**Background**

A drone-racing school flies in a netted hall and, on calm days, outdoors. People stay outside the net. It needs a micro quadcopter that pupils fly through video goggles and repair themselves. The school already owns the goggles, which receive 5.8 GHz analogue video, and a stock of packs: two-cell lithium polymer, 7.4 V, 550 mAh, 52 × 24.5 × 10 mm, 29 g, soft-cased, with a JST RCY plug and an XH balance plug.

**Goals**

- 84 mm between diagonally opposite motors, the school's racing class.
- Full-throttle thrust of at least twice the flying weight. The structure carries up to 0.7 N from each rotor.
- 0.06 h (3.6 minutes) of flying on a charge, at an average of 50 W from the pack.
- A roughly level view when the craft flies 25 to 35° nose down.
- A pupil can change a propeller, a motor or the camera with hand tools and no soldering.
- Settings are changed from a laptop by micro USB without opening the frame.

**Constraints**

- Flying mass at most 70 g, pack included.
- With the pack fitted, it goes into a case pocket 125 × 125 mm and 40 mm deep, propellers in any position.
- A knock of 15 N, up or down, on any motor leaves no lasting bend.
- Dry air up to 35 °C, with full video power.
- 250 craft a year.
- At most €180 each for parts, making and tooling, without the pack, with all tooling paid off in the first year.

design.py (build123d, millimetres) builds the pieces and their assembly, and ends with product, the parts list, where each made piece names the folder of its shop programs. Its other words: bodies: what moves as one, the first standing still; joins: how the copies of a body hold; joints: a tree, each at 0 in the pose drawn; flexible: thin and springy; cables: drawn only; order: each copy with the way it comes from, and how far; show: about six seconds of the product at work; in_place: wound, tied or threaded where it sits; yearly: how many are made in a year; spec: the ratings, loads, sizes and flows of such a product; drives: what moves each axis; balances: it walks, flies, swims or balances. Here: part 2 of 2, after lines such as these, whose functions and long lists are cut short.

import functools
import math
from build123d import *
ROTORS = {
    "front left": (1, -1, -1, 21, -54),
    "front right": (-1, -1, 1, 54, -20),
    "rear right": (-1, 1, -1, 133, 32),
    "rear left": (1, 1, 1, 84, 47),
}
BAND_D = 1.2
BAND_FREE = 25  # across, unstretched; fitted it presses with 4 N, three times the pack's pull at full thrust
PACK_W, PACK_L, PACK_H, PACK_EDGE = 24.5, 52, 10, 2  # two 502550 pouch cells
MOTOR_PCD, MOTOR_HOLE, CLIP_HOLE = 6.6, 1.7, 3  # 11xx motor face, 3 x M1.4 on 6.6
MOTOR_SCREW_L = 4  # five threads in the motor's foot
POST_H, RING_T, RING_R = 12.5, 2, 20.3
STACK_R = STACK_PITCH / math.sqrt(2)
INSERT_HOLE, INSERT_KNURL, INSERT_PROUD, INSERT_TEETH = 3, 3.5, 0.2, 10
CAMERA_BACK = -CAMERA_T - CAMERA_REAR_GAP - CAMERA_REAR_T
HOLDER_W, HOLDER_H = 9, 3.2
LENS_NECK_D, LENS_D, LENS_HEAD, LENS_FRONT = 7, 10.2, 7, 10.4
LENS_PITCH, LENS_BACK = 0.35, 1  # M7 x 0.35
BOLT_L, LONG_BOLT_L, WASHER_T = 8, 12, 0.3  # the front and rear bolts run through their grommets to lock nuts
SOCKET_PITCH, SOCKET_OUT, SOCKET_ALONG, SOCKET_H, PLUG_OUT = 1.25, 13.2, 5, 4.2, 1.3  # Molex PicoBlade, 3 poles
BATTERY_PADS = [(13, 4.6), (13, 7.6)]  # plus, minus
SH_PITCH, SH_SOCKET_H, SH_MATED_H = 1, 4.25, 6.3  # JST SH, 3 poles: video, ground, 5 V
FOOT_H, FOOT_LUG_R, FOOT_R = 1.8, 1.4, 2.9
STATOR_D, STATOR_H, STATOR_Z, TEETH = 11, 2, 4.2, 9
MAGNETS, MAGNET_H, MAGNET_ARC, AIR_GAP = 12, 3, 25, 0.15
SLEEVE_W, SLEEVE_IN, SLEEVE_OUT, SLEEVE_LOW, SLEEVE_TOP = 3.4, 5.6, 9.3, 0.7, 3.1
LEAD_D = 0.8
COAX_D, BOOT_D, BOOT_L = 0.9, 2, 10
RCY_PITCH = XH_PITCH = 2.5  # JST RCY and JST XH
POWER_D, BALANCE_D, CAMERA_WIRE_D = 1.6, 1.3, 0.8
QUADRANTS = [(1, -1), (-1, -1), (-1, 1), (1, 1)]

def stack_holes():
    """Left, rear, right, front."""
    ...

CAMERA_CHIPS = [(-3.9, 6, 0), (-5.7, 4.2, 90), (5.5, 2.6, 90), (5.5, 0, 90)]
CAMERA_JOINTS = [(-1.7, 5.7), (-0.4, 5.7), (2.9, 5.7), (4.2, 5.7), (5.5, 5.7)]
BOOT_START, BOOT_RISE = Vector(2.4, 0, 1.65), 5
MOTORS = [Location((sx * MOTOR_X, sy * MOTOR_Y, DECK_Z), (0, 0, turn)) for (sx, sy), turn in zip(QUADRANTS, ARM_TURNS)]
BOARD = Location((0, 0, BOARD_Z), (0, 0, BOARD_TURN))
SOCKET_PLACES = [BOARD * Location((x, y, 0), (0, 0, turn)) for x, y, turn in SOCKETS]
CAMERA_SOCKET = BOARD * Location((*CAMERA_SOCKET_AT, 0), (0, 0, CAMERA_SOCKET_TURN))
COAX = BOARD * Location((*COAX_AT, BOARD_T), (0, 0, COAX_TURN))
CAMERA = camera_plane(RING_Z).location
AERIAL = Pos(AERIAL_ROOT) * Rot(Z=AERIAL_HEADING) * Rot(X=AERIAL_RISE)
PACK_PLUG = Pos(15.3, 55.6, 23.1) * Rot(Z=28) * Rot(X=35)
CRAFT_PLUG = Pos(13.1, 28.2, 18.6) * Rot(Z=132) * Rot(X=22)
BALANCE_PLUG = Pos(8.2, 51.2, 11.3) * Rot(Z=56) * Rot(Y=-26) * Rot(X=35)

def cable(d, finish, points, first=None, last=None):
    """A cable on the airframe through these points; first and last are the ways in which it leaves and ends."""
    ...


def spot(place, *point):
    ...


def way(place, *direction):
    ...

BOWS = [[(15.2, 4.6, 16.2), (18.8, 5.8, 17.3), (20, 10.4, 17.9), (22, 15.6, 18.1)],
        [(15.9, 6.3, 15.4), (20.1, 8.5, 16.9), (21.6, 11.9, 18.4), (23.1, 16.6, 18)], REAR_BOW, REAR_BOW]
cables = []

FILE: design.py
for motor, socket_place, (sx, sy), outward in zip(MOTORS, SOCKET_PLACES, QUADRANTS, BOWS):
    bow = [Vector(sx * x, sy * y, z) for x, y, z in outward]
    start, end = spot(socket_place, 0, 0, -SOCKET_H - PLUG_OUT), spot(motor, -SLEEVE_OUT, 0, (SLEEVE_LOW + SLEEVE_TOP) / 2)
    track = [start, *bow, end]
    across = [Vector(0, 0, 1).cross(b - a).normalized() for a, b in zip(track, track[2:])]
    pins = way(socket_place, 1, 0, 0) * math.copysign(SOCKET_PITCH, way(socket_place, 1, 0, 0).dot(across[0]))
    for k in (-1, 0, 1):
        points = [start + pins * k, *(p + n * k * (LEAD_D + 0.15) for p, n in zip(bow, across)), end + way(motor, 0, k * LEAD_D, 0)]
        cables.append(cable(LEAD_D, "black silicone", points, (0, 0, -1), way(motor, 1, 0, 0)))

CAMERA_LOOPS = [
    ("red silicone", 0.5, [(-2.4, -21.5, 28.2), (-4.6, -21.7, 26.6), (-5.5, -21, 22.9), (-5.5, -17.5, 18.5), (-4.4, -12.5, 16.1)]),
    ("black silicone", 4.6, [(1.9, -21.6, 26.1), (-1.9, -21.7, 23.1), (-3.3, -20.4, 20.1), (-3.6, -17, 17.5), (-3, -12.8, 16)]),
    ("yellow silicone", 2.4, [(-1.5, -21, 30.1), (-4, -21, 29.8), (-4.6, -20.9, 25.9), (-4.3, -19.6, 21.1), (-3.9, -16.2, 18.9), (-1.8, -12.6, 16.1)]),
]
for k, (finish, x, loop) in zip((-1, 0, 1), CAMERA_LOOPS):
    end = spot(CAMERA_SOCKET, -k * SH_PITCH, 0.2, -SH_MATED_H)
    cables.append(cable(CAMERA_WIRE_D, finish, [spot(CAMERA, x, 5.6, CAMERA_BACK), *loop, end + (0, -2.2, -2.2), end], way(CAMERA, -0.7, 0.4, -0.55), (0, 0, 1)))

BOOT_END = spot(COAX, BOOT_START.X + BOOT_L, 0, BOOT_START.Z + BOOT_L * math.tan(math.radians(BOOT_RISE)))
cables.append(cable(COAX_D, "black rubber", [BOOT_END, (2.2, 7.5, 28.4), (3.4, 10.7, 29.1), AERIAL.position], way(COAX, 1, 0, 0.1), way(AERIAL, 0, 1, 0)))
POWER_LOOPS = [[(6.6, 14.5, 19), (8.6, 16.8, 17.1), (14.3, 24, 17.5)], [(4.7, 15.1, 21.1), (7.2, 16.6, 19.1), (13.4, 22.1, 18.9)]]
for side, finish, pad, loop in zip((-1, 1), ("red silicone", "black silicone"), BATTERY_PADS, POWER_LOOPS):
    cables.append(cable(POWER_D, finish, [spot(BOARD, *pad, 0), *loop, spot(CRAFT_PLUG, 0, side * RCY_PITCH / 2, 0)], (0, 0, -1), way(CRAFT_PLUG, 1, 0, 0)))
    lift = way(PACK_PLUG, 0, 0, side * (POWER_D / 2 + 0.05))
    cables.append(cable(POWER_D, finish, [Vector(-9, PACK_L / 2, 7.5) + (0, 0, side * POWER_D / 2), *(Vector(p) + lift for p in [(-8.8, 35, 10.5), (-6.5, 43, 18.5), (-2.5, 47.5, 23.5), (5, 51.2, 24.1)]),
                                          PACK_PLUG.position + lift], (0, 1, 0), way(PACK_PLUG, 1, 0, 0)))
for k, finish in zip((1, 0, -1), ("black silicone", "blue silicone", "red silicone")):
    cables.append(cable(BALANCE_D, finish, [(-2.5 - k * 1.4, PACK_L / 2, 6.5), (-4.5 - k * 1.4, 36, 7), (-1.5 - k, 44 + k, 8 + k * 0.6),
                                            spot(BALANCE_PLUG, 0, k * XH_PITCH, 0)], (0, 1, 0), way(BALANCE_PLUG, 1, 0, 0)))

MOTOR = "brushless outrunner motor 1102 10000 KV, 7.4 V 3.4 A, sensorless"
CAMERA_UNIT = "FPV nano camera 14 mm, 5 V 0.5 W, M7 lens, JST SH lead"
AERIAL_UNIT = "5.8 GHz sleeve dipole antenna with U.FL lead"
PACK = "LiPo battery 2S 7.4 V 0.55 Ah 30C with JST RCY and XH balance leads"
PROP_COPIES = ["Propeller CW-1", "Propeller CCW-1", "Propeller CW-2", "Propeller CCW-2"]


def copies(piece, count, first=1):
    return [f"{piece}-{n}" for n in range(first, first + count)]


def fixed_part(n):
    return [f"Motor base-{n}", f"Motor stator-{n}", f"Motor winding-{n}", *copies("Motor bearing", 2, 2 * n - 1)]


def turning_part(n):
    return [f"Motor bell-{n}", f"Motor shaft-{n}", f"Motor shim-{n}", f"Motor clip-{n}", *copies("Motor magnet", MAGNETS, MAGNETS * (n - 1) + 1)]


def spin(seconds, *turns):
    return {"move": {f"{name} rotor": rotor[2] * 360 * n for (name, rotor), n in zip(ROTORS.items(), turns)}, "seconds": seconds, "steady": True}


UP, BELOW = [0, 0, 1], [0, 0, -1]
THRUST = 0.7  # newtons from each rotor at full throttle, at most
LENS_THREAD = {"d": LENS_NECK_D, "pitch": LENS_PITCH, "from": [0, 0, HOLDER_H + 0.8], "to": [0, 0, LENS_BACK]}
CAMERA_COPIES = ["Camera board-1", "Camera lens-1", "Camera glass-1", "Camera crystal-1",
                 *copies("Camera capacitor", len(CAMERA_CHIPS)), *copies("Camera solder joint", len(CAMERA_JOINTS))]

product = {
    "name": "84 mm 2S FPV micro quadcopter drone",
    "yearly": 250,
    "pieces": {
        "Bottom frame": {"folder": "bottom_frame", "material": "PA12", "finish": "#26272b plastic"},
        "Top frame": {"folder": "top_frame", "material": "PETG", "finish": "#1b1c20 plastic"},
        "Flight board": {"folder": "flight_board", "material": "FR4", "finish": "black plastic"},
        "Skid": {"folder": "skid", "material": "PA12", "finish": "#26272b plastic"},
        "Propeller CW": {"bought": "propeller 40 mm (1610), two blades, clockwise, 1.5 mm shaft", "material": "PC", "finish": "clear #22b4e0 plastic", "grams": 0.24},
        "Propeller CCW": {"bought": "propeller 40 mm (1610), two blades, anticlockwise, 1.5 mm shaft", "material": "PC", "finish": "clear #22b4e0 plastic", "grams": 0.24},
        "Motor base": {"bought": MOTOR, "material": "aluminium 6061-T6", "finish": "black paint", "grams": 0.35,
                       "threads": [{"male": False, "d": 1.4, "pitch": 0.3, "from": [*spot(Rot(Z=120 * k), MOTOR_PCD / 2, 0, 0)], "to": [*spot(Rot(Z=120 * k), MOTOR_PCD / 2, 0, FOOT_H)]} for k in range(3)]},
        "Motor stator": {"bought": MOTOR, "material": "electrical steel M270-35A", "finish": "#3d4a38 paint", "grams": 0.65},
        "Motor winding": {"bought": MOTOR, "material": "copper", "finish": "copper", "grams": 0.5},
        "Motor bearing": {"bought": MOTOR, "material": "bearing steel 100Cr6", "finish": "steel", "grams": 0.07},
        "Motor bell": {"bought": MOTOR, "material": "mild steel S235", "finish": "#222328 paint", "grams": 0.68},
        "Motor magnet": {"bought": MOTOR, "material": "neodymium", "finish": "nickel", "grams": 0.035},
        "Motor shaft": {"bought": MOTOR, "material": "stainless steel 420", "finish": "stainless steel", "grams": 0.19},
        "Motor shim": {"bought": MOTOR, "material": "brass C260", "finish": "brass", "grams": 0.003},
        "Motor clip": {"bought": MOTOR, "material": "spring steel", "finish": "blackened steel", "grams": 0.007},
        "Motor screw": {"bought": f"pan head screw M1.4x{MOTOR_SCREW_L}, cross recess, thread lock", "material": "steel", "finish": "blackened steel", "grams": 0.06,
                        "threads": [{"male": True, "d": 1.4, "pitch": 0.3, "from": [0, 0, 0], "to": [0, 0, -MOTOR_SCREW_L]}]},
        "Wood screw": {"bought": "WOOD 2x10"},
        # A side bolt bears on rubber and can't be drawn tight, so a nylon patch locks it in its insert
        "Bolt": {"bought": f"socket cap screw M2x{BOLT_L} to ISO 4762, nylon patch thread lock", "material": "stainless steel 304", "finish": "stainless steel", "grams": 0.35,
                 "threads": [{"male": True, "d": 2, "pitch": 0.4, "from": [0, 0, 0], "to": [0, 0, -BOLT_L]}]},
        "Long bolt": {"bought": f"ISO4762 M2x{LONG_BOLT_L}", "finish": "stainless steel"},
        "Lock nut": {"bought": "ISO10511 M2", "finish": "stainless steel"},
        "Washer": {"bought": "ISO7089 M2", "finish": "stainless steel"},
        "Insert": {"bought": "brass heat-set insert M2, knurled, 2.2 long", "material": "brass C360", "finish": "brass", "grams": 0.08,
                   "threads": [{"male": False, "d": 2, "pitch": 0.4, "from": [0, 0, INSERT_PROUD], "to": [0, 0, -RING_T]}]},
        "Grommet": {"bought": "damping grommet M2 for a 3 mm hole, 4.5 x 6.2", "material": "silicone", "finish": "black rubber", "grams": 0.08},
        "Motor socket": {"bought": "Molex PicoBlade 53047-0310 header socket, 3 poles", "material": "PA6", "finish": "white plastic", "grams": 0.07},
        "Motor plug": {"bought": "Molex PicoBlade 51021-0300 plug, 3 poles", "material": "PA6", "finish": "white plastic", "grams": 0.06},
        "USB socket": {"bought": "USB micro-B socket, upright, surface mount", "material": "stainless steel 304", "finish": "nickel", "grams": 0.2},
        "Camera socket": {"bought": "JST SH BM03B-SRSS-TB header socket, 3 poles", "material": "PA6", "finish": "white plastic", "grams": 0.08},
        "Camera plug": {"bought": "JST SH SHR-03V-S-B plug, 3 poles", "material": "PA6", "finish": "white plastic", "grams": 0.04},
        "Camera board": {"bought": CAMERA_UNIT, "material": "FR4", "finish": "#17181b plastic", "grams": 1, "threads": [{"male": False, **LENS_THREAD}]},
        "Camera lens": {"bought": CAMERA_UNIT, "material": "ABS", "finish": "#17181b plastic", "grams": 0.55, "threads": [{"male": True, **LENS_THREAD}]},
        "Camera glass": {"bought": CAMERA_UNIT, "material": "glass", "finish": "clear #1d3a33", "grams": 0.03},
        "Camera capacitor": {"bought": CAMERA_UNIT, "material": "ceramic", "finish": "#a89574 plastic", "grams": 0.006},
        "Camera crystal": {"bought": CAMERA_UNIT, "material": "ceramic", "finish": "nickel", "grams": 0.006},
        "Camera solder joint": {"bought": CAMERA_UNIT, "material": "tin", "finish": "tin", "grams": 0.003},
        "Coax socket": {"bought": "U.FL coaxial socket", "material": "brass C260", "finish": "brass", "grams": 0.02},
        "Coax plug": {"bought": AERIAL_UNIT, "material": "phosphor bronze", "finish": "nickel", "grams": 0.06},
        "Coax boot": {"bought": AERIAL_UNIT, "material": "PVC", "finish": "black rubber", "grams": 0.04},
        "Aerial sleeve": {"bought": AERIAL_UNIT, "material": "PVC", "finish": "#2c2e33 plastic", "grams": 0.8},
        "Aerial tip": {"bought": AERIAL_UNIT, "material": "PTFE", "finish": "light grey plastic", "grams": 0.01},
        "Cable tie": {"bought": "cable tie 2.5 x 60, cut short", "material": "PA6", "finish": "black plastic", "grams": 0.13, "flexible": True},
        "Battery pack": {"bought": PACK, "material": "lithium polymer", "finish": "#e4e8f4 plastic", "grams": 29},
        "Pack plug": {"bought": PACK, "material": "PA6", "finish": "#b02a40 plastic", "grams": 0.3},
        "Balance plug": {"bought": PACK, "material": "PA6", "finish": "white plastic", "grams": 0.3},
        "Power plug": {"bought": "JST RCY receptacle plug, 2 poles, on a 20 AWG lead", "material": "PA6", "finish": "#c22a45 plastic", "grams": 0.35},
        "Battery band": {"bought": f"rubber band, round {BAND_D}, {BAND_FREE} across", "material": "rubber NR", "finish": "#1f6fc0 rubber", "grams": 0.1},
    },
    "bodies": {"airframe": ["Bottom frame-1"], **{f"{name} rotor": [*turning_part(n), PROP_COPIES[n - 1]] for n, name in enumerate(ROTORS, 1)}},
    "joins": [
        *[[prop, f"Motor shaft-{n}", "press"] for n, prop in enumerate(PROP_COPIES, 1)],
        *[[insert, "Top frame-1", "press"] for insert in copies("Insert", 4)],  # melted in with a hot tip
        *[[socket, "Flight board-1", "solder"] for socket in [*copies("Motor socket", 4), "USB socket-1", "Camera socket-1", "Coax socket-1"]],
        *[[part, "Camera board-1", "solder"] for part in CAMERA_COPIES[3:]],
        *[[f"Motor plug-{n}", f"Motor socket-{n}", "press"] for n in range(1, 5)],  # held by a friction catch
        ["Camera plug-1", "Camera socket-1", "press"],
        ["Coax plug-1", "Coax socket-1", "press"],  # it snaps over a groove
        ["Camera glass-1", "Camera lens-1", "glue"],
        ["Camera board-1", "Top frame-1", "snap"], ["Camera board-1", "Top frame-1", "press"],
        ["Cable tie-1", "Top frame-1", "tie"], ["Cable tie-1", "Aerial sleeve-1", "tie"],
        ["Battery band-1", "Bottom frame-1", "tie"], ["Battery band-1", "Battery pack-1", "tie"], ["Battery band-1", "Skid-1", "tie"],  # stretched over them
    ],
    "joints": [{"name": f"{name} rotor", "type": "hinge", "on": "airframe", "moves": f"{name} rotor", "at": [*spot(motor, 0, 0, STATOR_Z)], "axis": UP}
               for name, motor in zip(ROTORS, MOTORS)],
    # 0.95 mN m per ampere before losses: 1.7 A lasting, 3.4 A at the peak; up to 60,000 rpm under load.
    "drives": [{"joint": f"{name} rotor", "by": [f"Motor stator-{n}", f"Motor bell-{n}"], "rated": 0.0016, "peak": 0.0032, "speed": 360000} for n, name in enumerate(ROTORS, 1)],
    "balances": True,
    "cables": cables,
    "order": [
        {"put": ["Bottom frame-1"]},
        *[{"put": fixed_part(n) + turning_part(n), "from": UP, "travel": 20} for n in range(1, 5)],
        {"put": copies("Motor screw", 12), "from": BELOW, "travel": 10},
        {"group": "board", "steps": [
            {"put": ["Flight board-1"]},
            {"put": [*copies("Motor socket", 4), "USB socket-1", "Camera socket-1"], "from": BELOW, "travel": 10},
            {"put": ["Coax socket-1"], "from": UP, "travel": 10},
            *[{"put": [f"Grommet-{n}"], "from": [x / STACK_R, y / STACK_R, 0], "travel": 10} for n, (x, y) in enumerate(stack_holes(), 1)],
            {"put": ["Power plug-1"], "from": [0, 1, 0], "travel": 40},
        ]},
        {"group": "top", "steps": [
            {"put": ["Top frame-1"]},
            {"put": copies("Insert", 4), "from": UP, "travel": 10},
            {"put": copies("Washer", 2), "from": UP, "travel": 10},
            {"put": copies("Long bolt", 2), "from": UP, "travel": 15},  # drawn tight on their inserts, they stand as studs
            {"put": ["@board"], "from": BELOW, "travel": 25},
            {"put": copies("Washer", 4, 3), "from": BELOW, "travel": 20},
            {"put": copies("Bolt", 2), "from": BELOW, "travel": 20},
            {"put": copies("Lock nut", 2), "from": BELOW, "travel": 20},  # until the board lies level
            {"put": CAMERA_COPIES, "from": [*way(CAMERA, 0, -1, 0)], "travel": 25},
            {"put": ["Camera plug-1"], "from": BELOW, "travel": 20},
            {"put": ["Coax plug-1", "Coax boot-1", "Aerial sleeve-1", "Aerial tip-1"], "from": UP, "travel": 15},
            {"put": ["Cable tie-1"], "in_place": "tied"},
            # The motors are plugged in before the top is set down: their leads' bows let it stand 10 mm above its seat.
            {"put": copies("Motor plug", 4), "from": BELOW, "travel": 8},
        ]},
        {"put": ["@top"], "from": UP, "travel": 30},
        {"put": copies("Wood screw", 4), "from": BELOW, "travel": 15},
        {"put": PROP_COPIES, "from": UP, "travel": 15},  # 20 N each, pinched between hub and pad, so that the arm carries none of it
        {"put": ["Battery pack-1", "Pack plug-1", "Balance plug-1"], "from": BELOW, "travel": 30},
        {"put": ["Skid-1"], "from": BELOW, "travel": 30},
        {"put": ["Battery band-1"], "in_place": "wound"},  # hooked over one tongue and drawn to the other
    ],
    "show": [spin(1, 1, 1, 1, 1), spin(1.2, 5, 5, 5, 5), spin(1, 7, 7, 9, 9), spin(1, 11, 9, 11, 13), spin(1, 15, 11, 15, 15), spin(1, 18, 14, 18, 18)],
    "spec": {"grams": 62, "volts": 7.4, "watts": 50, "run_hours": 0.06,
             "loads": [{"on": f"Motor base-{n}", "newtons": THRUST, "way": UP} for n in range(1, 5)]},
}
